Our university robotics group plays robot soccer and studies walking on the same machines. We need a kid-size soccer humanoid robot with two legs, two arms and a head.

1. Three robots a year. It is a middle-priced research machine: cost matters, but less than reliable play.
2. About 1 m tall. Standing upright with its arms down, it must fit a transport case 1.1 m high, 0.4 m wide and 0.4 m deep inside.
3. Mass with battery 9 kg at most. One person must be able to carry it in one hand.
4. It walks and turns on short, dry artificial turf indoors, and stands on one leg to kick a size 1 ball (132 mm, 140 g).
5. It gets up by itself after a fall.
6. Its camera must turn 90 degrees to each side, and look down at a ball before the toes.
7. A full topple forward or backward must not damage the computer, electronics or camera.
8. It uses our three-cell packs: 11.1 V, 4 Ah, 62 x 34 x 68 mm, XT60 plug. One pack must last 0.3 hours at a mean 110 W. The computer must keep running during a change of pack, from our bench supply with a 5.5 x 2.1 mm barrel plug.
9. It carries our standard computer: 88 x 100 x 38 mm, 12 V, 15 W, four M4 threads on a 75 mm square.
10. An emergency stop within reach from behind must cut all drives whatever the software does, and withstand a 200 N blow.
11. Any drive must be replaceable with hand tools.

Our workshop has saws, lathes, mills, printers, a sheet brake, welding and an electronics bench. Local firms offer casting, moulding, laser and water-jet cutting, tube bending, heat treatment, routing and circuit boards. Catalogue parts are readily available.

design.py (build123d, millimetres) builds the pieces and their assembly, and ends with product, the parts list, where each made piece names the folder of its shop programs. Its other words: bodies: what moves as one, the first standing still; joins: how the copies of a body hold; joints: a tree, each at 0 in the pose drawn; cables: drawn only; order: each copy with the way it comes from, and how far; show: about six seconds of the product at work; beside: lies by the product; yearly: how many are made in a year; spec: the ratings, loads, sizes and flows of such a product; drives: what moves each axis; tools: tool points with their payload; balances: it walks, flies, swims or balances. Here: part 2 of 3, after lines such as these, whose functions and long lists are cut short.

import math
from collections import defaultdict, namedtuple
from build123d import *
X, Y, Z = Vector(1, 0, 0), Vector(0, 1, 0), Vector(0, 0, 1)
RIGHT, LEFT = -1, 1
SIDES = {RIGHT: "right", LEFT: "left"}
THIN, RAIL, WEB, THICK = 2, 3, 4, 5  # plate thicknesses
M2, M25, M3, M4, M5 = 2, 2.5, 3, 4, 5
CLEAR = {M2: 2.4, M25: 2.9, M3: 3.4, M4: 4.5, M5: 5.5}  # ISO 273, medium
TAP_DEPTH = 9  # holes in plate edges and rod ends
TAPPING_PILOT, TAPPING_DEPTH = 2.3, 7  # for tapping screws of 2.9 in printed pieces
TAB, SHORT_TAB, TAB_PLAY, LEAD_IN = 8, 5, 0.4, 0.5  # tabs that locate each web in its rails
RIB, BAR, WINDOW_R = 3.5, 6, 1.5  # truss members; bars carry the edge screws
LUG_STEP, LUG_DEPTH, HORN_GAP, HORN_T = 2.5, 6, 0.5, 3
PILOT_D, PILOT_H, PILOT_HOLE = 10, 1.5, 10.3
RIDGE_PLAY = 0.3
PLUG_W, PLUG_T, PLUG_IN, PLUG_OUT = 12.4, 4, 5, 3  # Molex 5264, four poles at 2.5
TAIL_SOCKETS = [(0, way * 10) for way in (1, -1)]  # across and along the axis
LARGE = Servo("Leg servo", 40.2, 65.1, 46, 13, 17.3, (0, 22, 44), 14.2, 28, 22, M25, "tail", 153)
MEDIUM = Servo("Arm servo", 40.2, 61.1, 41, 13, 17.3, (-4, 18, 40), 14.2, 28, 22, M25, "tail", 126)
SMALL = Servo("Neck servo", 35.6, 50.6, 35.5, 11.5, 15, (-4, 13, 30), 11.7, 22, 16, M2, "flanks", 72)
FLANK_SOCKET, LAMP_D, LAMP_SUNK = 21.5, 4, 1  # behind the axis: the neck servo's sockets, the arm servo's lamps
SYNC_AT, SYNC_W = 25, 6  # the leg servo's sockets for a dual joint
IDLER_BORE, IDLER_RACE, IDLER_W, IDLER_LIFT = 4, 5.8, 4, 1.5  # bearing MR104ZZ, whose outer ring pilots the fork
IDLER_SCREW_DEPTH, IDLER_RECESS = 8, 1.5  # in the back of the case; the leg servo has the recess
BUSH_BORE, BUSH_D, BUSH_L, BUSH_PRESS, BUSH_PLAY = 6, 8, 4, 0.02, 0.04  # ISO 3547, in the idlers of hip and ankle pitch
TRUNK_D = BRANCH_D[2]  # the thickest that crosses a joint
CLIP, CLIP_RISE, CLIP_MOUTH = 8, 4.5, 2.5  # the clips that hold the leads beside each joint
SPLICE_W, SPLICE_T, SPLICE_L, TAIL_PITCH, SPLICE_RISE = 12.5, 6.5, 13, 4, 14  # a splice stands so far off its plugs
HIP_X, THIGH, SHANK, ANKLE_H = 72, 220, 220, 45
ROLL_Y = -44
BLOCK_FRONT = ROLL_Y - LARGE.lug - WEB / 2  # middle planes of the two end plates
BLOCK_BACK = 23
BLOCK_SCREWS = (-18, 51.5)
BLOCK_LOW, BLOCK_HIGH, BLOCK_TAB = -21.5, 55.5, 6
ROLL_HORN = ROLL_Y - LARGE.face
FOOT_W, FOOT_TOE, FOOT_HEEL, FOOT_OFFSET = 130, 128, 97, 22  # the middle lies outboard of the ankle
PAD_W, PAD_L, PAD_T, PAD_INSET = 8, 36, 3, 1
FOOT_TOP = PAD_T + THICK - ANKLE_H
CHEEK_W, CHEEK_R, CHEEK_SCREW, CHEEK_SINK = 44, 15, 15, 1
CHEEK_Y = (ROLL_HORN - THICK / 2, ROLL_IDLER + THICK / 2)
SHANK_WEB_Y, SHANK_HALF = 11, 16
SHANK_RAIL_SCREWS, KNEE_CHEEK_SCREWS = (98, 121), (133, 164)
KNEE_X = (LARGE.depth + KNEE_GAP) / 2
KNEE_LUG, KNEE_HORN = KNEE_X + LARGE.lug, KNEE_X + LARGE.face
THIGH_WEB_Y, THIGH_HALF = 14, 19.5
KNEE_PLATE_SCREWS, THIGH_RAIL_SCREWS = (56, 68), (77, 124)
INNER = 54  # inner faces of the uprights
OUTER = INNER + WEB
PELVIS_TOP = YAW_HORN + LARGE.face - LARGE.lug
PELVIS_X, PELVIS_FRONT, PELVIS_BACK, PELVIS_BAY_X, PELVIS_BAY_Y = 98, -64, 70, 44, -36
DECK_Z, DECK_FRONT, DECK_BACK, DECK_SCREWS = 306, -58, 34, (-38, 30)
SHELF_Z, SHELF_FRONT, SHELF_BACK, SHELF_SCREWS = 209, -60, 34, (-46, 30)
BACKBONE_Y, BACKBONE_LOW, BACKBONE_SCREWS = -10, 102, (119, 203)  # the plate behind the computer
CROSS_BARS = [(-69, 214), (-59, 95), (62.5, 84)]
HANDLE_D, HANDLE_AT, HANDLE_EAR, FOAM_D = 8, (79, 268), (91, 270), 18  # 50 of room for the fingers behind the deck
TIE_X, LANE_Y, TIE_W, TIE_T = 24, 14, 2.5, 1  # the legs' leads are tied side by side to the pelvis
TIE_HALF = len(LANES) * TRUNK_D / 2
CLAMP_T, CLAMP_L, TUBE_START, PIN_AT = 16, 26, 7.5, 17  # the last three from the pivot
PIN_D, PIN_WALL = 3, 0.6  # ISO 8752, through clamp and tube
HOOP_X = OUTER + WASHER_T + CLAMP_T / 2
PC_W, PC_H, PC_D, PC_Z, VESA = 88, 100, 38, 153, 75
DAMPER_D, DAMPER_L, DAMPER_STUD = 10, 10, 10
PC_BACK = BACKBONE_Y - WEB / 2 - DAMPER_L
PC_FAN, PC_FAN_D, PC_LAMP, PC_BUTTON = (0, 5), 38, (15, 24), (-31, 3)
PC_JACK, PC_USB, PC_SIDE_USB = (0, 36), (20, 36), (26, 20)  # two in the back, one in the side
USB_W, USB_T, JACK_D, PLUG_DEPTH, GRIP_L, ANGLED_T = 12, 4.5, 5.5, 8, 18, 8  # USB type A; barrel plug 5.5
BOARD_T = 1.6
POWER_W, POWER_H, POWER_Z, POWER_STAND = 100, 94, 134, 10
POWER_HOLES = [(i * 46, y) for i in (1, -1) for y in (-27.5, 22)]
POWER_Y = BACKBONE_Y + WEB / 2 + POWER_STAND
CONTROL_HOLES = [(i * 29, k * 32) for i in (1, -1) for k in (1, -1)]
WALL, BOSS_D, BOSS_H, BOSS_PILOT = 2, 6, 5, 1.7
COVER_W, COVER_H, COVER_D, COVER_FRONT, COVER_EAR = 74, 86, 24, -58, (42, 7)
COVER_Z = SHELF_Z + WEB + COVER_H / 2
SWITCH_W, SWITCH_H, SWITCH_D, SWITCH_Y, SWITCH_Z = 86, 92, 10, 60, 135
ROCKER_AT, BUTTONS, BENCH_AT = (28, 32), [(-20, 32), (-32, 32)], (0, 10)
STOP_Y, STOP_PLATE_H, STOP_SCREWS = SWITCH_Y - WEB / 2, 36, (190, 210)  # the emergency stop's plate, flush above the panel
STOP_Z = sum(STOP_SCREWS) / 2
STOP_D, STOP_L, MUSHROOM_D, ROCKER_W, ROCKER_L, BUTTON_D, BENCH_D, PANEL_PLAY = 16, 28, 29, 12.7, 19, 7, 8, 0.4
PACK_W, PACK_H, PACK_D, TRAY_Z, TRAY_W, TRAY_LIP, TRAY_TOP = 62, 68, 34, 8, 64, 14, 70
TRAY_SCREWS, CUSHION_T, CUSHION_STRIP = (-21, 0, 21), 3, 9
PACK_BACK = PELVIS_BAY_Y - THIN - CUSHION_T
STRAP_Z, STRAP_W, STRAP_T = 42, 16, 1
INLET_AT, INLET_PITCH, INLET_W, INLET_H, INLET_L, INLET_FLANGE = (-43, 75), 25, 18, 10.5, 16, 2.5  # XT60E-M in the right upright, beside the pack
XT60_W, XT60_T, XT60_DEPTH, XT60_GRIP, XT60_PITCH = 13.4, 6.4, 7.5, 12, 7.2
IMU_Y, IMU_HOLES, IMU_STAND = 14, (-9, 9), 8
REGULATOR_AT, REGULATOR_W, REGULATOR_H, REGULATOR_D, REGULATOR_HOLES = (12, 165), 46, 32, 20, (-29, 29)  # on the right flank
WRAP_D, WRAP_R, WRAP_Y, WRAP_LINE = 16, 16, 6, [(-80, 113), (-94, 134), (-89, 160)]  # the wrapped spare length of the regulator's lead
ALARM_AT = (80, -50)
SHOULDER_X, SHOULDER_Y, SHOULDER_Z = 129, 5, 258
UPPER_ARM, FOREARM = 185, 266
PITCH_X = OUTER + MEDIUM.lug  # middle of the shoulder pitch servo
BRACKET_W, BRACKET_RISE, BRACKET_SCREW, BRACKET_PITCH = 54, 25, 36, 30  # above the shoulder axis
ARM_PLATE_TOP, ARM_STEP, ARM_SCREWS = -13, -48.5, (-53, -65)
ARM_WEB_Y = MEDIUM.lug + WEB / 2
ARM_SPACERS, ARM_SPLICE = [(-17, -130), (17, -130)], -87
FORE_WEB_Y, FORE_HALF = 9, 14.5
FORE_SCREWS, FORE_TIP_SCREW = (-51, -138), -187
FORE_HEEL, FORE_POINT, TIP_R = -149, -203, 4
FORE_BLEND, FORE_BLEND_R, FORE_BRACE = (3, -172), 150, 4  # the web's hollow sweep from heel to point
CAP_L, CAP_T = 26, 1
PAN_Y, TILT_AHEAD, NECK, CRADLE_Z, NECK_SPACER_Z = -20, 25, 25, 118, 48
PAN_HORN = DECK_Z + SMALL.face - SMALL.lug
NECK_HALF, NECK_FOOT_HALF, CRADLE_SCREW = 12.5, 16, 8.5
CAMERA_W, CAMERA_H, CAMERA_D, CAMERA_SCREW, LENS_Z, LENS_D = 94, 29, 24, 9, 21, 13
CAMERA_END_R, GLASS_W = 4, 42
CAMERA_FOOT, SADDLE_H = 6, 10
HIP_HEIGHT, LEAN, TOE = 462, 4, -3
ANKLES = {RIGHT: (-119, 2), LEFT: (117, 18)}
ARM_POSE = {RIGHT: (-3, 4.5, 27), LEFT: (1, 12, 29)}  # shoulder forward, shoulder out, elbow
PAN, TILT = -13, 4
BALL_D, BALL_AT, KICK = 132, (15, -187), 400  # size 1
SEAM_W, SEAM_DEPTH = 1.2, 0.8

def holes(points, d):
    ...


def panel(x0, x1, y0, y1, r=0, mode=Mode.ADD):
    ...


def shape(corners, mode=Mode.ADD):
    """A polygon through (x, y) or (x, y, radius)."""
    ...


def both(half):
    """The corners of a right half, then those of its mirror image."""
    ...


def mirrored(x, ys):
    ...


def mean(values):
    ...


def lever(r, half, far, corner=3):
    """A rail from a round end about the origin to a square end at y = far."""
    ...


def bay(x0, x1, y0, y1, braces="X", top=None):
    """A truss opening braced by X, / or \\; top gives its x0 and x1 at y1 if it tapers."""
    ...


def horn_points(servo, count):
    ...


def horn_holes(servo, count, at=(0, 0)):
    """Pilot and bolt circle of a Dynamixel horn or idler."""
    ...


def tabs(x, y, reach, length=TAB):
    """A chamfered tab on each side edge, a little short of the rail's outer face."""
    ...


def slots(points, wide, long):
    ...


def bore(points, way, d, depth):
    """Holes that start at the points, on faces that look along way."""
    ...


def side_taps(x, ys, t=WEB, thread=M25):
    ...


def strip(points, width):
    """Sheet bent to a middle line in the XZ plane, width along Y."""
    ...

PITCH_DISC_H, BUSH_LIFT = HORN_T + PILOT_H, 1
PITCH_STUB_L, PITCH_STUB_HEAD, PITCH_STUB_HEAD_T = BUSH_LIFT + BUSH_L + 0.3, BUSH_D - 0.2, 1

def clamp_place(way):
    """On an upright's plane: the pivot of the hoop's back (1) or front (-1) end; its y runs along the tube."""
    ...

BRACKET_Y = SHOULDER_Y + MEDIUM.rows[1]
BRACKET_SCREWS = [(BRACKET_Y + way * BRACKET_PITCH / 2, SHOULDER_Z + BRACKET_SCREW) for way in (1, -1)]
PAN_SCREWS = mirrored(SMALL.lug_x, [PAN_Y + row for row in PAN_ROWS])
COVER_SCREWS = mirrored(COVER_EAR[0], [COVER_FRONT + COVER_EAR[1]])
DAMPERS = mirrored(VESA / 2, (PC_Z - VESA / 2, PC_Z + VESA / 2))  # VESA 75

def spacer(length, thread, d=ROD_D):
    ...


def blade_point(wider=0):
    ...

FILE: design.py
def make_forearm_web():
    """+X is the blade's side, toward which the web tapers."""
    half, (top, low), (x, y) = MEDIUM.face, FORE_SCREWS, FORE_BLEND
    with BuildPart() as web:
        with BuildSketch():
            shape([(-half, top + BAR / 2), (-half, FORE_HEEL, 2), (x, y, FORE_BLEND_R), (half - 3, FORE_POINT), (half, FORE_POINT), (half, top + BAR / 2)])
            tabs(half, mean(FORE_SCREWS), THIN)
            bay(RIB - half, half - RIB, low + BAR / 2, top - BAR / 2, "/")
            shape([(2 - half, low - BAR / 2, WINDOW_R + 1), (half - RIB, low - BAR / 2, WINDOW_R), (half - RIB, FORE_TIP_SCREW + BAR / 2, WINDOW_R),
                   (half - TAP_DEPTH, FORE_TIP_SCREW + BAR / 2, WINDOW_R), (x + FORE_BRACE, y + FORE_BRACE, FORE_BLEND_R / 2)], Mode.SUBTRACT)
        extrude(amount=WEB)
        side_taps(half, FORE_SCREWS)
        bore([(half, FORE_TIP_SCREW, WEB / 2)], X, M25, TAP_DEPTH)
    return web.part


# ================================================================ head
NECK_FOOT_LINE = both([(SMALL.lug + THIN / 2, NECK + SMALL.lug_x + 3), (SMALL.lug + THIN / 2, THIN / 2)])[::-1]
TILT_SCREWS = [(row - TILT_AHEAD, NECK + z) for z, row in mirrored(SMALL.lug_x, SMALL.rows[1:])]


def make_neck_foot():
    """Stands on the pan horn; the tilt servo lies in it, nose forward, held by its lugs."""
    with BuildPart() as foot:
        strip(NECK_FOOT_LINE, 2 * NECK_FOOT_HALF)
        with BuildSketch() as base:
            Circle(PILOT_HOLE / 2)
            with Locations(*horn_points(SMALL, 4)):
                Circle(CLEAR[M2] / 2)
        extrude(base.sketch, THIN, mode=Mode.SUBTRACT)
        with BuildSketch(Plane.YZ) as flanges:
            half = SMALL.ridge + RIDGE_PLAY
            panel(-TILT_AHEAD, SMALL.ridge_end + RIDGE_PLAY - TILT_AHEAD, NECK - half, NECK + half, 2)
            with Locations(*TILT_SCREWS):
                Circle(CLEAR[M2] / 2)
        extrude(flanges.sketch, SMALL.lug + THIN, both=True, mode=Mode.SUBTRACT)
    return foot.part


NECK_BAR = mean((NECK_SPACER_Z, CRADLE_Z))


def make_neck_rail():
    with BuildPart() as rail:
        with BuildSketch():
            lever(NECK_HALF, NECK_HALF, CRADLE_Z + WEB + 0.8, 1.5)
            horn_holes(SMALL, 4)
            holes([(0, NECK_SPACER_Z), *mirrored(CRADLE_SCREW, [CRADLE_Z + WEB / 2])], CLEAR[M2])
            slots([(0, CRADLE_Z + WEB / 2 + 0.5)], TAB, WEB + 1)
            for low, high in ((15, NECK_SPACER_Z - 4), (NECK_SPACER_Z + 4, NECK_BAR - BAR / 2), (NECK_BAR + BAR / 2, CRADLE_Z - 4)):
                bay(-9, 9, low, high)
        extrude(amount=THIN)
    return rail.part


def make_neck_spacer():
    return spacer(2 * SMALL.face, M2)


def make_camera_cradle():
    with BuildPart() as cradle:
        with BuildSketch():
            panel(-SMALL.face, SMALL.face, -NECK_HALF, NECK_HALF)
            tabs(SMALL.face, 0, THIN)
            holes(mirrored(CAMERA_SCREW, [0]), CLEAR[M3])
            holes([(0, 0)], 8)
        extrude(amount=WEB)
        side_taps(SMALL.face, (CRADLE_SCREW, -CRADLE_SCREW), thread=M2)
    return cradle.part


CAMERA_ROWS = [(0, CAMERA_D, 0, CAMERA_H), (20, CAMERA_D, 0, CAMERA_H), (36, CAMERA_D - 1, 3.5, CAMERA_H - 0.3), (CAMERA_W / 2, CAMERA_D - 5, 6.5, CAMERA_H - 1.5)]  # x, depth, bottom, top


def camera_body():
    with BuildPart() as body:
        for x, depth, low, high in sorted(set(both(CAMERA_ROWS))):
            with BuildSketch(Plane.YZ.offset(x)):
                panel(-depth / 2, depth / 2, CAMERA_FOOT + low, CAMERA_FOOT + high, 5)
        loft()
        fillet([edge for end in body.faces().filter_by(Plane.YZ) for edge in end.edges()], CAMERA_END_R)
    return body.part


def make_camera_saddle():
    """The webcam has no thread of its own: it is bonded into the hollow, and the screws go into the saddle."""
    body = camera_body()
    with BuildPart() as saddle:
        for z, wide, deep in ((0, 40, 20), (CAMERA_FOOT - 1, 54, CAMERA_D + 3)):
            with BuildSketch(Plane.XY.offset(z)):
                RectangleRounded(wide, deep, 1)
        loft()
        extrude(saddle.faces().sort_by(Axis.Z)[-1], SADDLE_H - CAMERA_FOOT + 1)
        add(body, mode=Mode.SUBTRACT)
        bore([(x, y, 0) for x, y in mirrored(CAMERA_SCREW, [0])], -Z, TAPPING_PILOT, TAPPING_DEPTH)
    return saddle.part


# ================================================================ bought parts
def flanks(servo, behind):
    """A place on each flank: z points out of the case."""
    return [Plane((way * servo.width / 2, -behind, 0), Z, X * way).location for way in (1, -1)]


def sockets(servo):
    """The two bus sockets, joined inside the servo."""
    if servo.sockets == "tail":
        return [Plane((x, -servo.tail, z), Z, -Y).location for x, z in TAIL_SOCKETS]
    return flanks(servo, FLANK_SOCKET)


def plug_section():
    Rectangle(PLUG_W, PLUG_T)
    with Locations((0, PLUG_T / 2)):
        Rectangle(5, 1.6)


def lug_points(servo):
    return mirrored(servo.lug_x, [-row for row in servo.rows])


def servo_case(servo):
    half = servo.width / 2
    outline = both([(half - 4, servo.nose), (half, servo.nose - 4), (half, 2 - servo.tail), (half - 2, -servo.tail)])
    with BuildPart() as case:
        with BuildSketch():
            shape(outline)
        extrude(amount=servo.lug, both=True)
        with BuildSketch():
            shape(both([(servo.ridge, servo.nose - 14, 3), (servo.ridge, -servo.ridge_end, 2)]))
            Circle(servo.nose - 0.2)
        extrude(amount=servo.depth / 2, both=True)
        for way in (1, -1):
            with BuildSketch(Plane.XY.offset(way * (servo.lug - 9))):  # seams of the three-part case
                panel(-half - 1, half + 1, -servo.tail - 1, servo.nose + 1)
                panel(0.5 - half, half - 0.5, 0.5 - servo.tail, servo.nose - 0.5, mode=Mode.SUBTRACT)
            extrude(amount=0.3, both=True, mode=Mode.SUBTRACT)
            with BuildSketch(Plane.XY.offset(way * (servo.lug - 2))):  # reliefs between the lugs
                for a, b in zip(servo.rows, servo.rows[1:]):
                    for flank in (1, -1):
                        panel(flank * (half - 2.5), flank * (half + 1), -a - 4, 4 - b)
            extrude(amount=-way * 4.5, mode=Mode.SUBTRACT)
            bore([(x, y, way * servo.lug) for x, y in lug_points(servo)], Z * way, servo.thread, LUG_DEPTH)
        bore([(0, 0, servo.depth / 2)], Z, 8.1, 6.5)
        bore([(0, 0, -servo.depth / 2)], -Z, M3, IDLER_SCREW_DEPTH)
        bore([(x, y, -servo.depth / 2) for x, y in mirrored(servo.ridge - 3.5, (-15, 3.5 - servo.ridge_end))], -Z, 4, 1.5)  # case screws
        with BuildSketch(*sockets(servo)):
            plug_section()
        extrude(amount=-PLUG_IN, mode=Mode.SUBTRACT)
        if servo is LARGE:
            bore([(0, 0, -servo.depth / 2)], -Z, BUSH_BORE, IDLER_RECESS)
            with BuildSketch(*flanks(servo, SYNC_AT)):
                Rectangle(SYNC_W, PLUG_T)
            extrude(amount=-PLUG_IN, mode=Mode.SUBTRACT)
        if servo is MEDIUM:
            with BuildSketch(*flanks(servo, FLANK_SOCKET)):
                Circle(LAMP_D / 2)
            extrude(amount=-LAMP_SUNK, mode=Mode.SUBTRACT)
    return case.part


def servo_horn(servo):
    with BuildPart() as horn:
        with BuildSketch(Plane.XZ):
            under, r = servo.face - HORN_T, servo.horn_d / 2
            shape([(0, under - 6.5), (4, under - 6.5), (4, under), (r, under), (r, servo.face), (PILOT_D / 2, servo.face),
                   (PILOT_D / 2, servo.face + PILOT_H - 0.3), (PILOT_D / 2 - 0.3, servo.face + PILOT_H), (3.2, servo.face + PILOT_H), (3.2, servo.face - 1),
                   (2.75, servo.face - 1), (2.75, servo.face + 1.2), (0, servo.face + 1.2)])
        revolve(axis=Axis.Z)
        bore([(x, y, servo.face) for x, y in horn_points(servo, 8)], Z, servo.thread, HORN_T)
    return horn.part


def make_bus_plug():
    with BuildPart() as plug:
        with BuildSketch(Plane.XY.offset(-PLUG_IN)):
            plug_section()
        extrude(amount=PLUG_IN + PLUG_OUT)
    return plug.part


def make_sync_plug():
    with BuildPart() as plug:
        with BuildSketch(Plane.XY.offset(-PLUG_IN)):
            Rectangle(SYNC_W, PLUG_T)
        extrude(amount=PLUG_IN + PLUG_OUT)
    return plug.part


def make_servo_lamp():
    with BuildPart() as lamp:
        Cylinder(LAMP_D / 2, LAMP_SUNK, align=(Align.CENTER, Align.CENTER, Align.MAX))
    return lamp.part


def make_lead_splice():
    """The leads run along Z."""
    with BuildPart() as splice:
        with BuildSketch():
            SlotOverall(SPLICE_W, SPLICE_T)
        extrude(amount=SPLICE_L / 2, both=True)
    return splice.part


def make_lead_wrap():
    """The lead is folded inside it"""
    with BuildPart() as wrap:
        with BuildLine(Plane.XZ) as line:
            FilletPolyline(*WRAP_LINE, radius=WRAP_R)
        path = line.wire()
        with BuildSketch(Plane(path @ 0, z_dir=path % 0)):
            Circle(WRAP_D / 2)
        sweep(path=path)
        fillet([edge for end in wrap.faces().filter_by(GeomType.PLANE) for edge in end.edges()], 3)
    return wrap.part


def make_lead_tie():
    """Round three leads that lie on z = 0, and through the pelvis under them."""
    with BuildPart() as tie:
        with BuildSketch(Plane.XZ):
            panel(-TIE_HALF - TIE_T, TIE_HALF + TIE_T, -WEB - TIE_T, TRUNK_D + TIE_T, TIE_T)
            panel(-TIE_HALF, TIE_HALF, -WEB, TRUNK_D, mode=Mode.SUBTRACT)
        extrude(amount=TIE_W / 2, both=True)
        with Locations((0, 0, TRUNK_D + 2)):
            Box(4, 4.5, 3.5)
    return tie.part


def ring(inside, outside, width):
    with BuildPart() as race:
        with BuildSketch():
            Circle(outside / 2)
            holes([(0, 0)], inside)
        extrude(amount=width)
    return race.part


HEADS = {("ISO4762", M2): (3.8, 2, 1.5), ("ISO4762", M25): (4.5, 2.5, 2), ("ISO4762", M3): (5.5, 3, 2.5), ("ISO7380", M25): (4.7, 1.4, 1.5),
         ("ISO7380", M3): (5.7, 1.65, 2), ("ISO7380", M5): (9.5, 2.75, 3), ("TAPPING", 2.2): (4.2, 1.8, 1.5), ("TAPPING", 2.9): (5.5, 2.4, 2),
         ("ISO10642", M2): (4.5, 1.25, 1.3), ("ISO10642", M3): (6.7, 1.85, 2)}


def screw(standard, d, length):
    head, high, key = HEADS[standard, d]
    if standard == "ISO4762":
        crown = [(d / 2, 0), (head / 2, 0), (head / 2, high - 0.2), (head / 2 - 0.2, high), (0, high)]
    elif standard == "ISO10642":
        crown, high = [(d / 2, -high), (head / 2, 0), (0, 0)], 0
    else:
        crown = [(d / 2, 0), (head / 2, 0), (head / 2, high / 4), (head / 2.5, 0.7 * high), (head / 4, high), (0, high)]
    with BuildPart() as bolt:
        with BuildSketch(Plane.XZ):
            shape([(0, -length), (d / 2, -length), *crown])
        revolve(axis=Axis.Z)
        with BuildSketch(Plane.XY.offset(high)):
            RegularPolygon(key / 2, 6, major_radius=False)
        extrude(amount=-1.1, mode=Mode.SUBTRACT)
    return bolt.part


def make_hoop_pin():
    """As it sits, with its slot drawn nearly shut."""
    with BuildPart() as pin:
        Cylinder(PIN_D / 2, CLAMP_T)
        chamfer(pin.edges().filter_by(GeomType.CIRCLE), 0.3)
        with BuildSketch():
            Circle(PIN_D / 2 - PIN_WALL)
            panel(0, PIN_D, -0.1, 0.1)
        extrude(amount=CLAMP_T / 2, both=True, mode=Mode.SUBTRACT)
    return pin.part


STUD_L, STANDOFFS = 6, {M25: (5, 5), M3: (5.5, 7)}  # across flats, and depth of the thread


def standoff(thread, length):
    """Hexagon spacer, male below and female above."""
    flats, depth = STANDOFFS[thread]
    with BuildPart() as post:
        with BuildSketch():
            RegularPolygon(flats / 2, 6, major_radius=False)
        extrude(amount=length)
        Cylinder(thread / 2, STUD_L, align=(Align.CENTER, Align.CENTER, Align.MAX))
        bore([(0, 0, length)], Z, thread, depth)
    return post.part


def make_damper():
    with BuildPart() as mount:
        Cylinder(DAMPER_D / 2, DAMPER_L)
        Cylinder(M4 / 2, DAMPER_L + 2 * DAMPER_STUD)
    return mount.part


def lock_nut(thread, flats, hexagon, high):
    with BuildPart() as nut:
        with BuildSketch():
            RegularPolygon(flats / 2, 6, major_radius=False)
        extrude(amount=hexagon)
        Cylinder(flats / 2 - 0.3, high, align=(Align.CENTER, Align.CENTER, Align.MIN))
        bore([(0, 0, high)], Z, thread, high)
    return nut.part


def make_cable_clip():
    """It sticks on z = 0; the lead snaps in from above and runs along Y."""
    with BuildPart() as clip:
        Box(CLIP, CLIP, 1, align=(Align.CENTER, Align.CENTER, Align.MIN))
        with BuildSketch(Plane.XZ):
            panel(-1.5, 1.5, 0, CLIP_RISE)
            with Locations((0, CLIP_RISE)):
                Circle(TRUNK_D / 2 + 1)
            holes([(0, CLIP_RISE)], TRUNK_D)
            panel(-CLIP_MOUTH / 2, CLIP_MOUTH / 2, CLIP_RISE, CLIP_RISE + TRUNK_D, mode=Mode.SUBTRACT)
        extrude(amount=CLIP / 4, both=True)
    return clip.part


WARNING_T, WARNING_X, WARNING_Z = 0.2, 31, 25  # the last two: out from the thigh's middle, and above the hip's axis


def make_pinch_warning():
    """A triangle of 20 that sticks on z = 0."""
    with BuildPart() as sign:
        with BuildSketch():
            shape([(-10, -8, 1.5), (10, -8, 1.5), (0, 9.3, 1.5)])
        extrude(amount=WARNING_T)
    return sign.part


def make_tip_cap():
    """Shrunk onto the blade's point."""
    with BuildPart() as cap:
        with BuildSketch(Plane.XY.offset(-CAP_T)):
            blade_point(CAP_T)
            panel(-2 * FORE_HALF, 2 * FORE_HALF, CAP_L - FOREARM, 0, mode=Mode.SUBTRACT)
        extrude(amount=RAIL + 2 * CAP_T)
        with BuildSketch():
            blade_point()
        extrude(amount=RAIL, mode=Mode.SUBTRACT)
    return cap.part


JACK_PORT, USB_PORT = (Plane((x, y, 0), X, -Z).location for x, y in (PC_JACK, PC_USB))
SIDE_PORT = Plane((-PC_W / 2, *PC_SIDE_USB), Z, -X).location


def make_computer():
    """Its back lies on z = 0."""
    with BuildPart() as pc:
        with BuildSketch():
            RectangleRounded(PC_W, PC_H, 5)
        extrude(amount=PC_D)
        fillet(pc.edges().group_by(Axis.Z)[-1], 2)
        with BuildSketch(Plane.XY.offset(PC_D)):
            with Locations(PC_FAN):
                Circle(PC_FAN_D / 2 + 4)
            with Locations(PC_BUTTON):
                Circle(3.5)
        extrude(amount=1.5)
        bore([(*PC_FAN, PC_D + 1.5)], Z, PC_FAN_D, 10)
        bore([(*PC_LAMP, PC_D + 1.5)], Z, 8, 4)
        with BuildSketch(Plane.XY.offset(PC_D)):
            panel(-24, 2, -38, -28, 1.5)
            panel(-38, 38, 40, 43, 1)
        extrude(amount=-6, mode=Mode.SUBTRACT)
        with BuildSketch(USB_PORT, SIDE_PORT):
            Rectangle(USB_W, USB_T)
        extrude(amount=-PLUG_DEPTH, mode=Mode.SUBTRACT)
        bore([JACK_PORT.position], -Z, JACK_D, PLUG_DEPTH)
        bore([(x, z - PC_Z, 0) for x, z in DAMPERS], -Z, M4, DAMPER_STUD + 1)
    return pc.part


def make_computer_fan():
    with BuildPart() as fan:
        Cylinder(PC_FAN_D / 2, 1.5, align=(Align.CENTER, Align.CENTER, Align.MIN))
        Cylinder(7, 7.5, align=(Align.CENTER, Align.CENTER, Align.MIN))
        with BuildSketch():
            with PolarLocations(11.5, 9):
                Rectangle(13, 1.4, rotation=25)
        extrude(amount=7)
    return fan.part


def make_lamp():
    with BuildPart() as lamp:
        Cylinder(4, 6, align=(Align.CENTER, Align.CENTER, Align.MIN))
        fillet(lamp.edges().group_by(Axis.Z)[-1], 2.5)
    return lamp.part


def make_usb_plug():
    with BuildPart() as plug:
        with BuildSketch():
            RectangleRounded(15, 8, 2)
        extrude(amount=GRIP_L)
        Box(USB_W, USB_T, PLUG_DEPTH, align=(Align.CENTER, Align.CENTER, Align.MAX))
    return plug.part


def make_angled_usb_plug():
    """Its lead leaves along +X."""
    with BuildPart() as plug:
        with BuildSketch():
            panel(-8, GRIP_L, -5, 5, 2)
        extrude(amount=ANGLED_T)
        Box(USB_W, USB_T, PLUG_DEPTH, align=(Align.CENTER, Align.CENTER, Align.MAX))
    return plug.part


def make_supply_plug():
    with BuildPart() as plug:
        with BuildSketch(Plane.XZ):
            shape([(0, -PLUG_DEPTH), (JACK_D / 2, -PLUG_DEPTH), (JACK_D / 2, 0), (4.5, 0), (4.5, GRIP_L - 6), (2.5, GRIP_L), (0, GRIP_L)])
        revolve(axis=Axis.Z)
    return plug.part


def make_battery():
    """Its hard case is two shells."""
    with BuildPart() as pack:
        Box(PACK_W, PACK_D, PACK_H, align=(Align.CENTER, Align.MAX, Align.MIN))
        fillet(pack.edges(), 3)
        with BuildSketch(Plane.XZ.offset(PACK_D / 2)):
            panel(-PACK_W, PACK_W, -1, PACK_H + 1)
            panel(0.5 - PACK_W / 2, PACK_W / 2 - 0.5, 0.5, PACK_H - 0.5, 2.5, Mode.SUBTRACT)
        extrude(amount=0.3, both=True, mode=Mode.SUBTRACT)
    return pack.part


def make_battery_inlet():
    """Its flange stands on z = 0; behind the panel a boot covers the solder cups."""
    with BuildPart() as inlet:
        with BuildSketch():
            RectangleRounded(INLET_PITCH + 9, 16, 3)
            holes(mirrored(INLET_PITCH / 2, [0]), CLEAR[M25])
        extrude(amount=INLET_FLANGE)
        Box(INLET_W, INLET_H, INLET_L, align=(Align.CENTER, Align.CENTER, Align.MAX))
        with BuildSketch(Plane.XY.offset(INLET_FLANGE)):
            xt60_section()
        extrude(amount=-XT60_DEPTH, mode=Mode.SUBTRACT)
    return inlet.part


def xt60_section():
    """Two cut corners key it."""
    x, y = XT60_W / 2, XT60_T / 2
    shape([(-x, -y), (x - 2, -y), (x, 2 - y), (x, y - 2), (x - 2, y), (-x, y)])


def make_battery_plug():
    with BuildPart() as plug:
        with BuildSketch():
            xt60_section()
        extrude(amount=-XT60_DEPTH)
        with BuildSketch():
            RectangleRounded(16, 8, 1)
        extrude(amount=XT60_GRIP)
    return plug.part


def make_battery_strap():
    with BuildPart() as strap:
        with BuildSketch():
            front = PACK_BACK - PACK_D
            shape(both([(PACK_W / 2 + STRAP_T, PELVIS_BAY_Y + STRAP_T, STRAP_T), (PACK_W / 2 + STRAP_T, front - STRAP_T, 3 + STRAP_T)]))
            shape(both([(PACK_W / 2, PELVIS_BAY_Y), (PACK_W / 2, front, 3)]), Mode.SUBTRACT)
        extrude(amount=STRAP_W / 2, both=True)
    return strap.part


def make_regulator():
    with BuildPart() as module:
        with BuildSketch():
            RectangleRounded(2 * REGULATOR_HOLES[1] + 8, 10, 3)
            holes([(x, 0) for x in REGULATOR_HOLES], CLEAR[M25])
        extrude(amount=THIN)
        with BuildSketch():
            RectangleRounded(REGULATOR_W, REGULATOR_H, 2)
        extrude(amount=REGULATOR_D)
    return module.part


def make_imu():
    with BuildPart() as module:
        with BuildSketch():
            RectangleRounded(25, 17, 1.5)
            holes([(x, 0) for x in IMU_HOLES], CLEAR[M25])
        extrude(amount=BOARD_T)
        with Locations((0, -4, BOARD_T)):
            Box(4, 4, 1, align=(Align.CENTER, Align.CENTER, Align.MIN))
        with Locations((0, 5, BOARD_T)):
            Box(10, 4.5, 6, align=(Align.CENTER, Align.CENTER, Align.MIN))
    return module.part


ALARM_W, ALARM_D, ALARM_H = 32, 24, 11
ALARM_LAMP = Vector(6, -ALARM_D / 2, ALARM_H / 2)


def make_battery_alarm():
    with BuildPart() as alarm:
        Box(ALARM_W, ALARM_D, ALARM_H, align=(Align.CENTER, Align.CENTER, Align.MIN))
        fillet(alarm.edges().filter_by(Axis.Z), 2)
        bore([(x, 5, ALARM_H) for x in (-8, 8)], Z, 3, 2)
        bore([ALARM_LAMP], -Y, 8, 2)
    return alarm.part


def make_rocker():
    with BuildPart() as switch:
        Box(21, 15, 2, align=(Align.CENTER, Align.CENTER, Align.MIN))
        Box(ROCKER_L, ROCKER_W, 11, align=(Align.CENTER, Align.CENTER, Align.MAX))
        Box(7.8, 4.8, 17, align=(Align.CENTER, Align.CENTER, Align.MAX))
        with BuildSketch(Plane.XZ):
            shape([(-8, 2), (8, 2), (8, 5), (0, 3.2), (-8, 2.5)])
        extrude(amount=5, both=True)
    return switch.part


def make_button():
    with BuildPart() as button:
        with BuildSketch(Plane.XZ):
            shape([(0, -19), (1.5, -19), (1.5, -14), (4.75, -14), (4.75, -WALL), (BUTTON_D / 2, -WALL), (BUTTON_D / 2, 3), (2, 3), (2, 8), (0, 8)])
        revolve(axis=Axis.Z)
    return button.part


def make_emergency_stop():
    """Its collar stands on the plate, at z = 0."""
    with BuildPart() as stop:
        with BuildSketch(Plane.XZ):
            shape([(0, -STOP_L), (STOP_D / 2 - 1, -STOP_L), (STOP_D / 2 - 1, -10), (STOP_D / 2, -10), (STOP_D / 2, 0), (11, 0), (11, 5), (7, 5), (7, 12),
                   (MUSHROOM_D / 2, 12), (MUSHROOM_D / 2, 20, 4), (0, 20)])
        revolve(axis=Axis.Z)
    return stop.part


def make_bench_socket():
    with BuildPart() as jack:
        with BuildSketch(Plane.XZ):
            shape([(0, -13), (3.25, -13), (3.25, -8), (BENCH_D / 2, -8), (BENCH_D / 2, 0), (5, 0), (5, 2), (2.8, 2), (2.8, -9), (1, -9), (1, -1), (0, -1)])
        revolve(axis=Axis.Z)
    return jack.part


def panel_nut(d):
    with BuildPart() as nut:
        with BuildSketch():
            RegularPolygon(d / 2 + 1.5, 6, major_radius=False)
            holes([(0, 0)], d)
        extrude(amount=2)
    return nut.part


def make_webcam():
    """Without its clip; it looks along -Y."""
    body = camera_body()
    with BuildPart() as camera:
        add(body)
        bore([(0, -CAMERA_D / 2 - 1, LENS_Z)], -Y, LENS_D, 5)
        with BuildSketch(Plane.XZ.offset(CAMERA_D / 2 - 2.5)):  # microphone grilles
            with Locations(*mirrored(30, (18, 21, 24, 27))):
                SlotOverall(12, 1.2)
        extrude(amount=4, mode=Mode.SUBTRACT)
        with BuildSketch(Plane.XZ.offset(CAMERA_D / 2 - 0.6)):  # seam of the front glass
            with Locations((0, LENS_Z)):
                RectangleRounded(GLASS_W, LENS_D + 4, 2)
                RectangleRounded(GLASS_W - 1, LENS_D + 3, 1.5, mode=Mode.SUBTRACT)
        extrude(amount=2, mode=Mode.SUBTRACT)
    return camera.part


def make_webcam_lens():
    with BuildPart() as lens:
        Cylinder(LENS_D / 2, 2.5, align=(Align.CENTER, Align.CENTER, Align.MIN))
        fillet(lens.edges().group_by(Axis.Z)[-1], 1.5)
    return lens.part


def ball_seams():
    """The 90 edges of a truncated icosahedron that lies on a pentagon, each as two directions from its centre."""
    upper = [Z, *(Vector(0, -2, 1).normalized().rotate(Axis.Z, 72 * k) for k in range(5))]
    tips, near = [way * p for p in upper for way in (1, -1)], 1.1 * (upper[1] - Z).length
    corners = [2 * p + q for p in tips for q in tips if 0 < (p - q).length < near]
    return [(p.normalized(), q.normalized()) for k, p in enumerate(corners) for q in corners[:k] if (p - q).length < near]


def make_ball():
    """Twelve pentagons and twenty hexagons, sewn."""
    seams, r = ball_seams(), BALL_D / 2
    with BuildPart() as seam:
        with BuildSketch(Plane.XZ):
            shape([(r - SEAM_DEPTH, -SEAM_W / 2), (r + 1, -SEAM_W / 2), (r + 1, SEAM_W / 2), (r - SEAM_DEPTH, SEAM_W / 2)])
        revolve(axis=Axis.Z, revolution_arc=seams[0][0].get_angle(seams[0][1]))
    with BuildPart() as ball:
        Sphere(r)
        with Locations(*[Plane((0, 0, 0), p, p.cross(q)) for p, q in seams]):
            add(seam.part, mode=Mode.SUBTRACT)
    return ball.part


# ================================================================ links, in the stance
Link = namedtuple("Link", "name frame")
Leg = namedtuple("Leg", "yoke hip thigh shank ankle foot")
Arm = namedtuple("Arm", "shoulder upper_arm forearm")


def lay(origin, up, out):
    """A place whose +Y points along up and whose +Z along out."""
    return Plane(origin, up.cross(out), out).location


def heading(frame, way):
    return (frame * Pos(way)).position - frame.position


def leg_links(side, shift=(0, 0, 0), turn=0):
    """The sole stays level; the joints follow from where ankle and hip stand."""
    foot = Pos(shift) * Pos(*ANKLES[side], ANKLE_H) * Rot(0, 0, TOE + turn)
    centre = TORSO.frame * Pos(side * HIP_X, 0, 0)
    reach = (foot.inverse() * centre).position
    ankle = foot * Rot(0, math.degrees(math.atan2(reach.X, reach.Z)), 0)
    bend = math.degrees(math.acos(reach.length / (THIGH + SHANK)))
    shank = ankle * Rot(bend - math.degrees(math.asin(reach.Y / reach.length)), 0, 0)
    thigh = shank * Pos(0, 0, SHANK) * Rot(-2 * bend, 0, 0)
    pitch_axis, yaw_axis = heading(thigh, X), heading(centre, Z)
    roll_axis = yaw_axis.cross(pitch_axis).normalized()
    yoke, hip = lay(centre.position, roll_axis, yaw_axis), lay(centre.position, roll_axis, pitch_axis.cross(roll_axis))
    names = ("hip yoke", "hip block", "thigh", "shank", "ankle block", "foot")
    return Leg(*(Link(f"{SIDES[side]} {name}", frame) for name, frame in zip(names, (yoke, hip, thigh, shank, ankle, foot))))


def arm_links(side):
    forward, out, elbow = ARM_POSE[side]
    shoulder = TORSO.frame * Pos(side * SHOULDER_X, SHOULDER_Y, SHOULDER_Z) * Rot(-forward, 0, 0)
    upper = shoulder * Rot(0, -side * out, 0)
    frames = (shoulder, upper, upper * Pos(0, 0, -UPPER_ARM) * Rot(-elbow, 0, 0))
    return Arm(*(Link(f"{SIDES[side]} {name}", frame) for name, frame in zip(("shoulder", "upper arm", "forearm"), frames)))


TORSO = Link("torso", Pos(0, 0, HIP_HEIGHT) * Rot(LEAN, 0, 0))
NECK_LINK = Link("neck", TORSO.frame * Pos(0, PAN_Y, PAN_HORN) * Rot(0, 0, PAN))
HEAD = Link("head", NECK_LINK.frame * Pos(0, -TILT_AHEAD, NECK) * Rot(TILT, 0, 0))
LEGS = {side: leg_links(side) for side in SIDES}
ARMS = {side: arm_links(side) for side in SIDES}

# ================================================================ assembly, step by step
SCREWS = {f"{kind} M{d}x{length}, thread lock": (standard, d, length) for kind, standard, d, lengths in (
    ("Cap screw", "ISO4762", M2, (5, 8)), ("Cap screw", "ISO4762", M25, (5, 6, 8, 10, 16, 20)), ("Cap screw", "ISO4762", M3, (6, 8)),
    ("Button screw", "ISO7380", M25, (8,)), ("Button screw", "ISO7380", M3, (10, 12)), ("Countersunk screw", "ISO10642", M2, (8,)),
    ("Countersunk screw", "ISO10642", M3, (10,))) for length in lengths}
SCREWS[f"Cap screw M{M25}x8, nylon patch"] = ("ISO4762", M25, 8)  # where they touch plastic
SCREWS |= {"Board screw": ("TAPPING", 2.2, 6.5), "Tapping screw": ("TAPPING", 2.9, 9.5), "Hoop screw": ("ISO7380", M5, 30)}

places, bodies, joins, servos, clips, splices = defaultdict(list), {TORSO.name: []}, [], {}, {}, {}


def cap(d, length, kind="Cap", lock="thread lock"):
    return f"{kind} screw M{d}x{length}, {lock}"


def place(piece, link, spot):
    """Enters one copy and gives its name."""
    places[piece].append(link.frame * spot)
    name = f"{piece}-{len(places[piece])}"
    bodies.setdefault(link.name, []).append(name)
    return name


def carried(link, spot, other):
    """A spot on a joint's axis, as it turns with the other link."""
    return Location((other.frame.inverse() * link.frame * spot).position, spot.orientation)


def socket_toward(model, spot, way):
    return max((spot * s for s in sockets(model)), key=lambda s: s.position.dot(way))


def rail_at(x, t, z=0):
    """A plate across x, its inner face at x."""
    return lay((x if x > 0 else x - t, 0, z), Z, X)


def web_at(y, t=WEB):
    """A plate across y, its middle at y."""
    return lay((0, y + t / 2, 0), Z, -Y)

class Stage:
    """What is built as one group, in its order."""

    def __init__(self, name):
        self.name, self.steps = name, []

    def put(self, names, way, travel):
        self.steps.append({"put": names, "from": [round(v, 6) for v in way], "travel": travel} if self.steps else {"put": names})

    def fit(self, piece, link, spots, way, travel=30):
        """way: the side that it comes from, in the link's coordinates."""
        names = [place(piece, link, spot) for spot in (spots if isinstance(spots, list) else [spots])]
        self.put(names, heading(link.frame, way), travel)
        return names if isinstance(spots, list) else names[0]

    def guide(self, piece, link, spot, *moves):
        """moves: from its place outward, in the link's coordinates."""
        name = place(piece, link, spot)
        self.steps.append({"put": [name], "path": [[round(v, 4) for v in heading(link.frame, move)] for move in moves]})
        return name

    def take(self, group, link, way, travel=30):
        self.steps.append({"group": group.name, "steps": group.steps})
        step = {"put": ["@" + group.name]}
        self.steps.append(step | {"from": [round(v, 6) for v in heading(link.frame, way)], "travel": travel} if len(self.steps) > 1 else step)

    def bolt(self, kind, link, plate, points, t, face=1):
        """Screws through a plate t thick, their heads on its top (1) or bottom (-1) face."""
        spots = [plate * Pos(x, y, t * (face > 0)) * Rot(90 - face * 90, 0, 0) for x, y in points]
        return self.fit(kind, link, spots, heading(spots[0], Z), SCREWS[kind][2] + 2)

    def servo(self, role, model, link, driven, spot, way, travel=30, last=None):
        """A servo with its leads plugged in. The last of the neck's chain has one, in the socket that lies toward last."""
        unit = Stage(f"{role} servo")
        pair = [place(model.name, link, spot), place(model.name + " horn", driven, carried(link, spot, driven))]
        unit.put(pair + [place("Arm servo lamp", link, spot * flank) for flank in flanks(model, FLANK_SOCKET) if model is MEDIUM], Z, 0)
        for socket in [socket_toward(model, spot, last)] if last else [spot * s for s in sockets(model)]:
            joins.append([unit.fit("Bus plug", link, socket, heading(socket, Z), 20), pair[0], "press"])  # its contacts and friction lock hold it
        self.take(unit, link, way, travel)
        servos[role] = (model, link, spot, pair)

    def splice(self, role, link, spot, way, travel=30):
        """Its leads hold it; they run along the spot's z."""
        splices[role] = link, spot
        self.fit("Lead splice", link, spot, way, travel)

    def idler(self, link, driven, spot, disc="Idler disc"):
        """spot: on the face that carries it, z outward."""
        out, turning = heading(link.frame * spot, Z), carried(link, spot, driven)
        stub, wheel = place("Idler stub", link, spot), place(disc, driven, turning * Pos(0, 0, HORN_GAP))
        rings = [place("Idler bearing inner ring", link, spot * Pos(0, 0, IDLER_LIFT)), place("Idler bearing outer ring", driven, turning * Pos(0, 0, IDLER_LIFT))]
        for names in ([stub], [wheel], rings):
            self.put(names, out, 10)
        self.bolt(cap(M3, 10, "Button"), link, spot, [(0, 0)], IDLER_LIFT + IDLER_W)
        joins.append([rings[1], wheel, "glue"])  # retaining compound; the screw clamps the inner ring

    def servo_back(self, role):
        model, link, spot, _ = servos[role]
        return link, spot * Pos(0, 0, -model.depth / 2) * Rot(180, 0, 0)

    def servo_idler(self, role, driven, disc="Idler disc"):
        link, back = self.servo_back(role)
        self.idler(link, driven, back, disc)

    def pitch_idler(self, role, driven):
        link, back = self.servo_back(role)
        wheel, turning = Stage(f"{role} idler"), carried(link, back, driven)
        pair = [wheel.fit(piece, driven, turning * Pos(0, 0, lift), heading(turning, Z), 10) for piece, lift in (("Pitch idler disc", HORN_GAP), ("Idler bush", BUSH_LIFT))]
        joins.append([*pair, "press"])
        self.take(wheel, link, heading(back, Z), 10)
        self.fit("Pitch idler stub", link, back, heading(back, Z), 10)
        self.bolt(cap(M3, 12, "Button"), link, back, [(0, 0)], PITCH_STUB_L + PITCH_STUB_HEAD_T)

    def clip(self, role, link, host, at, along, out, copy=0):
        """A clip on that copy of the link's piece; its lead runs along, away from the supply."""
        clips[role] = link, lay(at, along.normalized(), out)
        hosts = [name for name in bodies[link.name] if name.startswith(host + "-")]
        joins.append([self.fit("Cable clip", *clips[role], out, 10), hosts[copy], "glue"])


SPLICE_Z = LARGE.tail + PLUG_OUT + SPLICE_RISE


def build_block(name, side, link, pitch_link, roll_link, flip):
    """Two servos whose axes cross; flip turns the ankle's block into the hip's."""
    stage = Stage(f"{name} block")
    front, back = flip * web_at(BLOCK_FRONT), flip * web_at(BLOCK_BACK)
    lugs, ends = mirrored(LARGE.lug_x, LARGE.rows[1:]), [[(y, z) for z in BLOCK_SCREWS] for y in (BLOCK_FRONT, BLOCK_BACK)]
    near, far = (flip * rail_at(way * LARGE.lug, THIN) for way in (side, -side))
    stage.servo(f"{name} roll", LARGE, link, roll_link, flip * lay((0, ROLL_Y, 0), -Z, -Y), Z)
    stage.fit("Block front", link, front, heading(flip, -Y))
    stage.bolt(cap(M25, 8), link, front, lugs, WEB)
    stage.fit("Block side", link, near, X * side)
    stage.bolt(cap(M25, 8), link, near, ends[0], THIN, side)
    stage.servo(f"{name} pitch", LARGE, link, pitch_link, flip * lay((0, 0, 0), -Z, X * side), X * -side, 60)
    stage.bolt(cap(M25, 6), link, near, lugs, THIN, side)
    stage.fit("Block back", link, back, X * -side, 50)
    stage.bolt(cap(M25, 8), link, near, ends[1], THIN, side)
    stage.fit("Block side", link, far, X * -side)
    stage.bolt(cap(M25, 6), link, far, lugs, THIN, -side)
    stage.bolt(cap(M25, 8), link, far, ends[0] + ends[1], THIN, -side)
    stage.pitch_idler(f"{name} pitch", pitch_link)
    stage.idler(link, roll_link, flip * lay((0, BLOCK_BACK + WEB / 2, 0), Z, Y))
    stage.splice(name, link, flip * lay((0, (ROLL_Y + TAIL_SOCKETS[0][1]) / 2, SPLICE_Z), Z, Y), heading(flip, Z))
    return stage


def sync_socket(way):
    """On the front of a knee servo."""
    return lay((way * KNEE_X, -LARGE.width / 2, SYNC_AT), Z, -Y)


def build_leg(side):
    leg, name = LEGS[side], SIDES[side]
    stage = Stage(f"{name} leg")
    on_horn, on_idler = horn_points(LARGE, 8), horn_points(LARGE, 4)
    stage.take(build_block(f"{name} hip", side, leg.hip, leg.thigh, leg.yoke, Rot(180, 0, 0)), leg.hip, Z)

    for way in (side, -side):
        rail = rail_at(way * LARGE.face, RAIL, THIGH)
        stage.fit("Thigh rail", leg.thigh, rail, X * way)
        stage.bolt(cap(M25, 6), leg.thigh, rail, on_horn if way == side else on_idler, RAIL, way)
        if way == side:
            stage.fit("Thigh web", leg.thigh, [web_at(y) for y in (THIGH_WEB_Y, -THIGH_WEB_Y)], X * -side, 90)
        stage.bolt(cap(M25, 8), leg.thigh, rail, mirrored(THIGH_WEB_Y, [z - THIGH for z in THIGH_RAIL_SCREWS]), RAIL, way)

    for way, which in ((side, "outer"), (-side, "inner")):
        knee, plate = Stage(f"{name} {which} knee"), rail_at(way * KNEE_LUG, RAIL)
        knee.servo(f"{name} {which} knee", LARGE, leg.thigh, leg.shank, lay((way * KNEE_X, 0, 0), -Z, X * way), Z)
        knee.fit("Knee plate", leg.thigh, plate, X * way)
        knee.bolt(cap(M25, 8, "Button"), leg.thigh, plate, mirrored(LARGE.lug_x, LARGE.rows), RAIL, way)
        stage.take(knee, leg.thigh, X * way, 60)
        stage.bolt(cap(M25, 8, "Button"), leg.thigh, plate, mirrored(THIGH_WEB_Y, KNEE_PLATE_SCREWS), RAIL, way)
        joins.append([stage.fit("Sync plug", leg.thigh, sync_socket(way), -Y, 20), servos[f"{name} {which} knee"][3][0], "press"])  # as a bus plug
        if way == side:
            stage.splice(f"{name} knee", leg.thigh, lay((0, 0, SPLICE_Z), Z, X * side), X * -side, 70)

    for way in (side, -side):
        cheek = rail_at(way * KNEE_HORN, RAIL, SHANK)
        stage.fit("Knee cheek", leg.shank, cheek, X * way)
        stage.bolt(cap(M25, 6), leg.shank, cheek, on_horn, RAIL, way)
        if way == side:
            stage.fit("Shank web", leg.shank, [Rot(0, 0, turn) * web_at(SHANK_WEB_Y) for turn in (0, 180)], X * -side, 120)
        stage.bolt(cap(M25, 8), leg.shank, cheek, mirrored(SHANK_WEB_Y, [z - SHANK for z in KNEE_CHEEK_SCREWS]), RAIL, way)

    for way in (side, -side):
        rail = rail_at(way * LARGE.face, RAIL)
        stage.fit("Shank rail", leg.shank, rail, X * way, 40)
        stage.bolt(cap(M25, 8), leg.shank, rail, mirrored(SHANK_WEB_Y, SHANK_RAIL_SCREWS), RAIL, way)
        if way == side:
            stage.take(build_block(f"{name} ankle", side, leg.ankle, leg.shank, leg.foot, Location()), leg.ankle, X * -side, 70)
        stage.bolt(cap(M25, 6), leg.shank, rail, on_horn if way == side else on_idler, RAIL, way)

    for y, face, points in zip(CHEEK_Y, (1, -1), (on_horn, on_idler)):
        stage.fit("Ankle cheek", leg.foot, web_at(y, THICK), Y * -face)
        stage.bolt(cap(M25, 8), leg.foot, web_at(y, THICK), points, THICK, face)
    sole = Pos(0, 0, FOOT_TOP - THICK)
    foot = stage.fit(f"{name.capitalize()} foot", leg.foot, sole, -Z)
    stage.bolt(cap(M3, 10, "Countersunk"), leg.foot, sole, mirrored(CHEEK_SCREW, CHEEK_Y), THICK, -1)
    x0, x1, y0, y1 = side * FOOT_OFFSET - FOOT_W / 2 + PAD_INSET, side * FOOT_OFFSET + FOOT_W / 2 - PAD_INSET, PAD_INSET - FOOT_TOE, FOOT_HEEL - PAD_INSET
    corners = [Pos(x, y, -ANKLE_H) * Rot(0, 0, 90 * k) for k, (x, y) in enumerate(((x0, y0), (x1, y0), (x1, y1), (x0, y1)))]
    joins.extend([pad, foot, "glue"] for pad in stage.fit("Sole pad", leg.foot, corners, -Z))
    return stage


def build_arm(side):
    arm, name = ARMS[side], SIDES[side]
    stage, upper = Stage(f"{name} arm"), arm.upper_arm
    stage.servo(f"{name} shoulder roll", MEDIUM, upper, arm.shoulder, lay((0, 0, 0), Z, -Y), Z)
    for face in (1, -1):
        stage.fit("Arm lug plate", upper, web_at(-face * ARM_WEB_Y), Y * -face)
        stage.bolt(cap(M25, 8, "Button"), upper, web_at(-face * ARM_WEB_Y), mirrored(MEDIUM.lug_x, [-row for row in MEDIUM.rows[1:]]), WEB, face)
    stage.servo_idler(f"{name} shoulder roll", arm.shoulder)

    for way in (side, -side):
        rail = rail_at(way * MEDIUM.lug, THIN)
        stage.fit("Upper arm rail", upper, rail, X * way)
        stage.bolt(cap(M25, 8), upper, rail, mirrored(ARM_WEB_Y, ARM_SCREWS), THIN, way)
        if way == side:
            stage.fit("Arm spacer", upper, [lay((0, y, z), Z, X) for y, z in ARM_SPACERS], X * -side)
            stage.servo(f"{name} elbow", MEDIUM, upper, arm.forearm, lay((0, 0, -UPPER_ARM), -Z, X * side), X * -side, 50)
        stage.bolt(cap(M25, 8), upper, rail, ARM_SPACERS, THIN, way)
        stage.bolt(cap(M25, 6), upper, rail, mirrored(MEDIUM.lug_x, [row - UPPER_ARM for row in MEDIUM.rows[1:]]), THIN, way)
    stage.servo_idler(f"{name} elbow", arm.forearm)
    stage.splice(f"{name} arm", upper, lay((0, 0, ARM_SPLICE), X, Z), Y, 40)

    blade, rail = rail_at(side * MEDIUM.face, RAIL), rail_at(-side * MEDIUM.face, THIN)
    pair = [stage.fit(piece, arm.forearm, blade, way) for piece, way in (("Forearm blade", X * side), ("Tip cap", -Z))]
    joins.append([*pair, "glue"])
    stage.bolt(cap(M25, 6), arm.forearm, blade, horn_points(MEDIUM, 4), RAIL, side)
    stage.fit("Forearm web", arm.forearm, [Rot(0, 0, 90 - side * 90) * web_at(y) for y in (FORE_WEB_Y, -FORE_WEB_Y)], X * -side, 60)
    stage.bolt(cap(M25, 8), arm.forearm, blade, mirrored(FORE_WEB_Y, (*FORE_SCREWS, FORE_TIP_SCREW)), RAIL, side)
    stage.fit("Forearm rail", arm.forearm, rail, X * -side)
    stage.bolt(cap(M25, 5), arm.forearm, rail, horn_points(MEDIUM, 4), THIN, -side)
    stage.bolt(cap(M25, 8), arm.forearm, rail, mirrored(FORE_WEB_Y, FORE_SCREWS), THIN, -side)
    return stage


def build_deck():
    stage, deck = Stage("deck"), Pos(0, 0, DECK_Z)
    stage.fit("Deck", TORSO, deck, Z)
    stage.servo("neck pan", SMALL, TORSO, NECK_LINK, lay((0, PAN_Y, DECK_Z - SMALL.lug), -Y, Z), -Z)
    stage.bolt(cap(M2, 8, "Countersunk"), TORSO, deck, PAN_SCREWS, WEB)
    return stage


COVER = lay((0, COVER_FRONT, COVER_Z), Z, Y)
CONTROL = COVER * Pos(0, 0, WALL + BOSS_H)
POWER = lay((0, POWER_Y, POWER_Z), Z, Y)
PC = lay((0, PC_BACK, PC_Z), Z, -Y)
SWITCH_BOX = lay((0, SWITCH_Y, SWITCH_Z), Z, -Y)
STOP = lay((0, SWITCH_Y, STOP_Z), Z, -Y)
PACK = Pos(0, PACK_BACK, TRAY_Z + THIN + CUSHION_T)
INLET = lay((-OUTER, *INLET_AT), Z, -X)
REGULATOR = lay((-OUTER, *REGULATOR_AT), Z, -X)
ALARM_BOX = Pos(*ALARM_AT, PELVIS_TOP)
IMU = Pos(0, IMU_Y, PELVIS_TOP + IMU_STAND)


def build_shelf():
    stage, shelf = Stage("shelf"), Pos(0, 0, SHELF_Z)
    stage.fit("Shelf", TORSO, shelf, Z)
    stage.fit("Controller cover", TORSO, COVER, Z)
    stage.bolt(cap(M25, 8, lock="nylon patch"), TORSO, shelf, COVER_SCREWS, 2 * WEB)
    stage.fit("Controller board", TORSO, CONTROL, Y)
    stage.bolt("Board screw", TORSO, CONTROL, CONTROL_HOLES, BOARD_T)
    return stage


def build_backbone():
    stage, plate = Stage("computer"), web_at(BACKBONE_Y)
    unit = [place("Computer", TORSO, PC), place("Computer fan", TORSO, PC * Pos(*PC_FAN, PC_D - 8.5)), place("Computer lamp", TORSO, PC * Pos(*PC_LAMP, PC_D - 2.5))]
    stage.put(unit, Z, 0)
    for piece, port in (("Supply plug", JACK_PORT), ("USB plug", USB_PORT)):
        joins.append([stage.fit(piece, TORSO, PC * port, heading(PC * port, Z), 20), unit[0], "press"])  # the socket's springs hold it
    stage.fit("Rubber mount", TORSO, [lay((x, PC_BACK + DAMPER_L / 2, z), Z, Y) for x, z in DAMPERS], Y, 15)
    stage.fit("Backbone", TORSO, plate, Y)
    stage.fit("Lock nut", TORSO, [lay((x, BACKBONE_Y + WEB / 2, z), Z, Y) for x, z in DAMPERS], Y, 10)
    stage.fit("Board standoff", TORSO, [POWER * Pos(x, y, -POWER_STAND) for x, y in POWER_HOLES], Y, 10)
    stage.fit("Power board", TORSO, POWER, Y)
    stage.bolt(cap(M3, 6), TORSO, POWER, POWER_HOLES, BOARD_T)
    return stage


def build_upright(side):
    """The shoulder's servo is screwed on while the plate is still loose, and a driver reaches its inner face."""
    stage, upright = Stage(f"{SIDES[side]} upright"), rail_at(side * INNER, WEB)
    lugs = [(SHOULDER_Y + row, SHOULDER_Z + z) for z, row in mirrored(MEDIUM.lug_x, MEDIUM.rows[::2])]
    stage.fit("Upright", TORSO, upright, X)
    stage.servo(f"{SIDES[side]} shoulder pitch", MEDIUM, TORSO, ARMS[side].shoulder, lay((side * PITCH_X, SHOULDER_Y, SHOULDER_Z), -Y, X * side), X * side)
    stage.bolt(cap(M25, 8), TORSO, upright, lugs, WEB, -side)
    stage.fit("Shoulder bracket", TORSO, Pos(side * OUTER, BRACKET_Y, SHOULDER_Z) * Rot(0, 0, 90 - side * 90), X * side, 45)
    stage.bolt(cap(M25, 6), TORSO, rail_at(side * OUTER, THIN), BRACKET_SCREWS, THIN, side)
    stage.bolt(cap(M25, 6), TORSO, rail_at(side * (PITCH_X + MEDIUM.lug), THIN), [(SHOULDER_Y + row, SHOULDER_Z + MEDIUM.lug_x) for row in MEDIUM.rows], THIN, side)
    return stage


def build_stop():
    stage = Stage("emergency stop")
    stage.fit("Stop plate", TORSO, web_at(STOP_Y), Y)
    stage.fit("Emergency stop", TORSO, STOP * Rot(180, 0, 0), Y, 40)
    stage.fit("Stop nut", TORSO, STOP * Pos(0, 0, WEB), -Y, 40)
    return stage


def build_cage():
    stage = Stage("cage")
    edges = [[(BACKBONE_Y, z) for z in BACKBONE_SCREWS], [(y, SHELF_Z + WEB / 2) for y in SHELF_SCREWS], [(y, DECK_Z + WEB / 2) for y in DECK_SCREWS],
             [(STOP_Y, z) for z in STOP_SCREWS], CROSS_BARS]
    first, second = rail_at(INNER, WEB), rail_at(-INNER, WEB)
    stage.take(build_upright(LEFT), TORSO, X)
    for group, points in zip((build_backbone(), build_shelf(), build_deck(), build_stop()), edges):
        stage.take(group, TORSO, -X, 130)
        stage.bolt(cap(M25, 10), TORSO, first, points, WEB)
    stage.fit("Cross bar", TORSO, [lay((0, y, z), Z, X) for y, z in CROSS_BARS], -X, 120)
    stage.bolt(cap(M25, 10), TORSO, first, CROSS_BARS, WEB)
    grip = stage.fit("Carrying grip", TORSO, lay((0, *HANDLE_AT), Z, X), -X, 120)
    stage.bolt(cap(M3, 10, "Button"), TORSO, first, [HANDLE_AT], WEB)
    joins.append([stage.fit("Grip sleeve", TORSO, lay((1 - INNER, *HANDLE_AT), Z, X), -X, 120), grip, "glue"])
    stage.take(build_upright(RIGHT), TORSO, -X)
    stage.bolt(cap(M25, 10), TORSO, second, sum(edges, []), WEB, -1)
    stage.bolt(cap(M3, 10, "Button"), TORSO, second, [HANDLE_AT], WEB, -1)
    joins.append([stage.fit("Angled USB plug", TORSO, PC * SIDE_PORT, -X, 30), "Computer-1", "press"])  # the socket's springs hold it
    stage.fit("Computer regulator", TORSO, REGULATOR, -X)
    stage.bolt(cap(M25, 6), TORSO, REGULATOR, [(x, 0) for x in REGULATOR_HOLES], THIN)
    stage.fit("Battery inlet", TORSO, INLET, -X)
    stage.bolt(cap(M25, 8, lock="nylon patch"), TORSO, INLET, mirrored(INLET_PITCH / 2, [0]), INLET_FLANGE)
    return stage


def on_panel(at, sunk=0):
    """On the switch box, z outward."""
    return SWITCH_BOX * Pos(*at, sunk) * Rot(180, 0, 0)


def build_switches():
    stage = Stage("switch box")
    box = stage.fit("Switch box", TORSO, SWITCH_BOX, X)
    joins.append([stage.fit("Power switch", TORSO, on_panel(ROCKER_AT) * Rot(0, 0, 90), Y), box, "snap"])
    stage.fit("Bench socket", TORSO, on_panel(BENCH_AT), Y, 40)
    stage.fit("Socket nut", TORSO, SWITCH_BOX * Pos(*BENCH_AT, WALL), -Y, 40)
    for piece, way in (("Push button", -Y), ("Button nut", Y)):
        stage.fit(piece, TORSO, [on_panel(at) for at in BUTTONS], way)
    return stage


def build_hoop(side):
    stage, plane = Stage(f"{SIDES[side]} hoop"), lay((side * HOOP_X, 0, 0), Z, X)
    sleeve = place("Hoop sleeve", TORSO, plane)
    hoop = stage.fit("Guard hoop", TORSO, plane, Z)
    stage.steps.append({"put": [sleeve], "along": hoop})
    for way in (1, -1):
        spot = plane * clamp_place(way)
        clamp = stage.fit("Hoop clamp", TORSO, spot, heading(spot, -Y), CLAMP_L)
        pin = stage.fit("Hoop pin", TORSO, spot * Pos(0, PIN_AT), X, CLAMP_T + 2)
        joins.extend([pin, other, "press"] for other in (clamp, hoop))
    return stage


def build_head():
    stage, cradle = Stage("camera"), Pos(0, 0, CRADLE_Z)
    camera = cradle * Pos(0, 0, WEB)
    unit = [place("Webcam", HEAD, camera), place("Webcam lens", HEAD, camera * lay((0, 4 - CAMERA_D / 2, LENS_Z), Z, -Y))]
    stage.put(unit, Z, 0)
    joins.append([stage.fit("Camera saddle", HEAD, camera, -Z), unit[0], "glue"])
    stage.fit("Camera cradle", HEAD, cradle, -Z)
    stage.bolt("Tapping screw", HEAD, cradle, mirrored(CAMERA_SCREW, [0]), WEB, -1)
    return stage


def stick_clips(stage):
    """Where the leads are held"""
    rim = BLOCK_HIGH - CLIP / 2
    for side, name in SIDES.items():
        leg, arm = LEGS[side], ARMS[side]
        stage.clip(f"{name} hip at block", leg.hip, "Block front", (0, WEB / 2 - BLOCK_FRONT, -rim), -Z, Y)
        for branch, y in (("knee", -THIGH_WEB_Y), ("ankle", THIGH_WEB_Y)):
            stage.clip(f"{name} {branch} at thigh", leg.thigh, "Thigh rail", (-side * (LARGE.face + RAIL), y, THIGH_RAIL_SCREWS[1] - 11), -Z, X * -side, 1)
        stage.clip(f"{name} ankle at shank", leg.shank, "Shank web", (0, SHANK_WEB_Y + WEB / 2, SHANK_RAIL_SCREWS[1] + 1), -Z, Y)
        stage.clip(f"{name} ankle at block", leg.ankle, "Block back", (0, BLOCK_BACK + WEB / 2, rim), Z, Y)
        stage.clip(f"{name} arm at bracket", TORSO, "Shoulder bracket", (side * 87, SHOULDER_Y, SHOULDER_Z + BRACKET_RISE + THIN), X * side, Z, side == RIGHT)
        stage.clip(f"{name} arm at servo", arm.upper_arm, MEDIUM.name, (side * MEDIUM.width / 2, 0, 0), -Z, X * side)
    for lead, x in (("neck", 10), ("webcam", 32)):
        stage.clip(f"{lead} at deck", TORSO, "Deck", (x, DECK_BACK - CLIP / 2, DECK_Z + WEB), -Y, Z)
    stage.clip("neck at servo", NECK_LINK, SMALL.name, (0, SMALL.tail - TILT_AHEAD, NECK + 12), Z, Y)
    stage.clip("webcam at rail", HEAD, "Neck rail", (SMALL.face + THIN, NECK_HALF - CLIP / 2 - 1, NECK_BAR), Z, X)


def stick_warnings(stage):
    """Behind each hip and above the back of each knee, beside the folds that can pinch a finger"""
    for side, leg in LEGS.items():
        for link, host, at in ((leg.yoke, "Hip cheek", (0, RAIL - ROLL_HORN, WARNING_Z)),
                               (leg.thigh, "Thigh web", (side * WARNING_X, THIGH_WEB_Y + WEB / 2, mean(KNEE_PLATE_SCREWS)))):
            back = next(name for name in bodies[link.name] if name.startswith(host + "-"))  # the rear copy is placed first
            joins.append([stage.fit("Pinch warning", link, lay(at, Z, Y), Y, 10), back, "glue"])
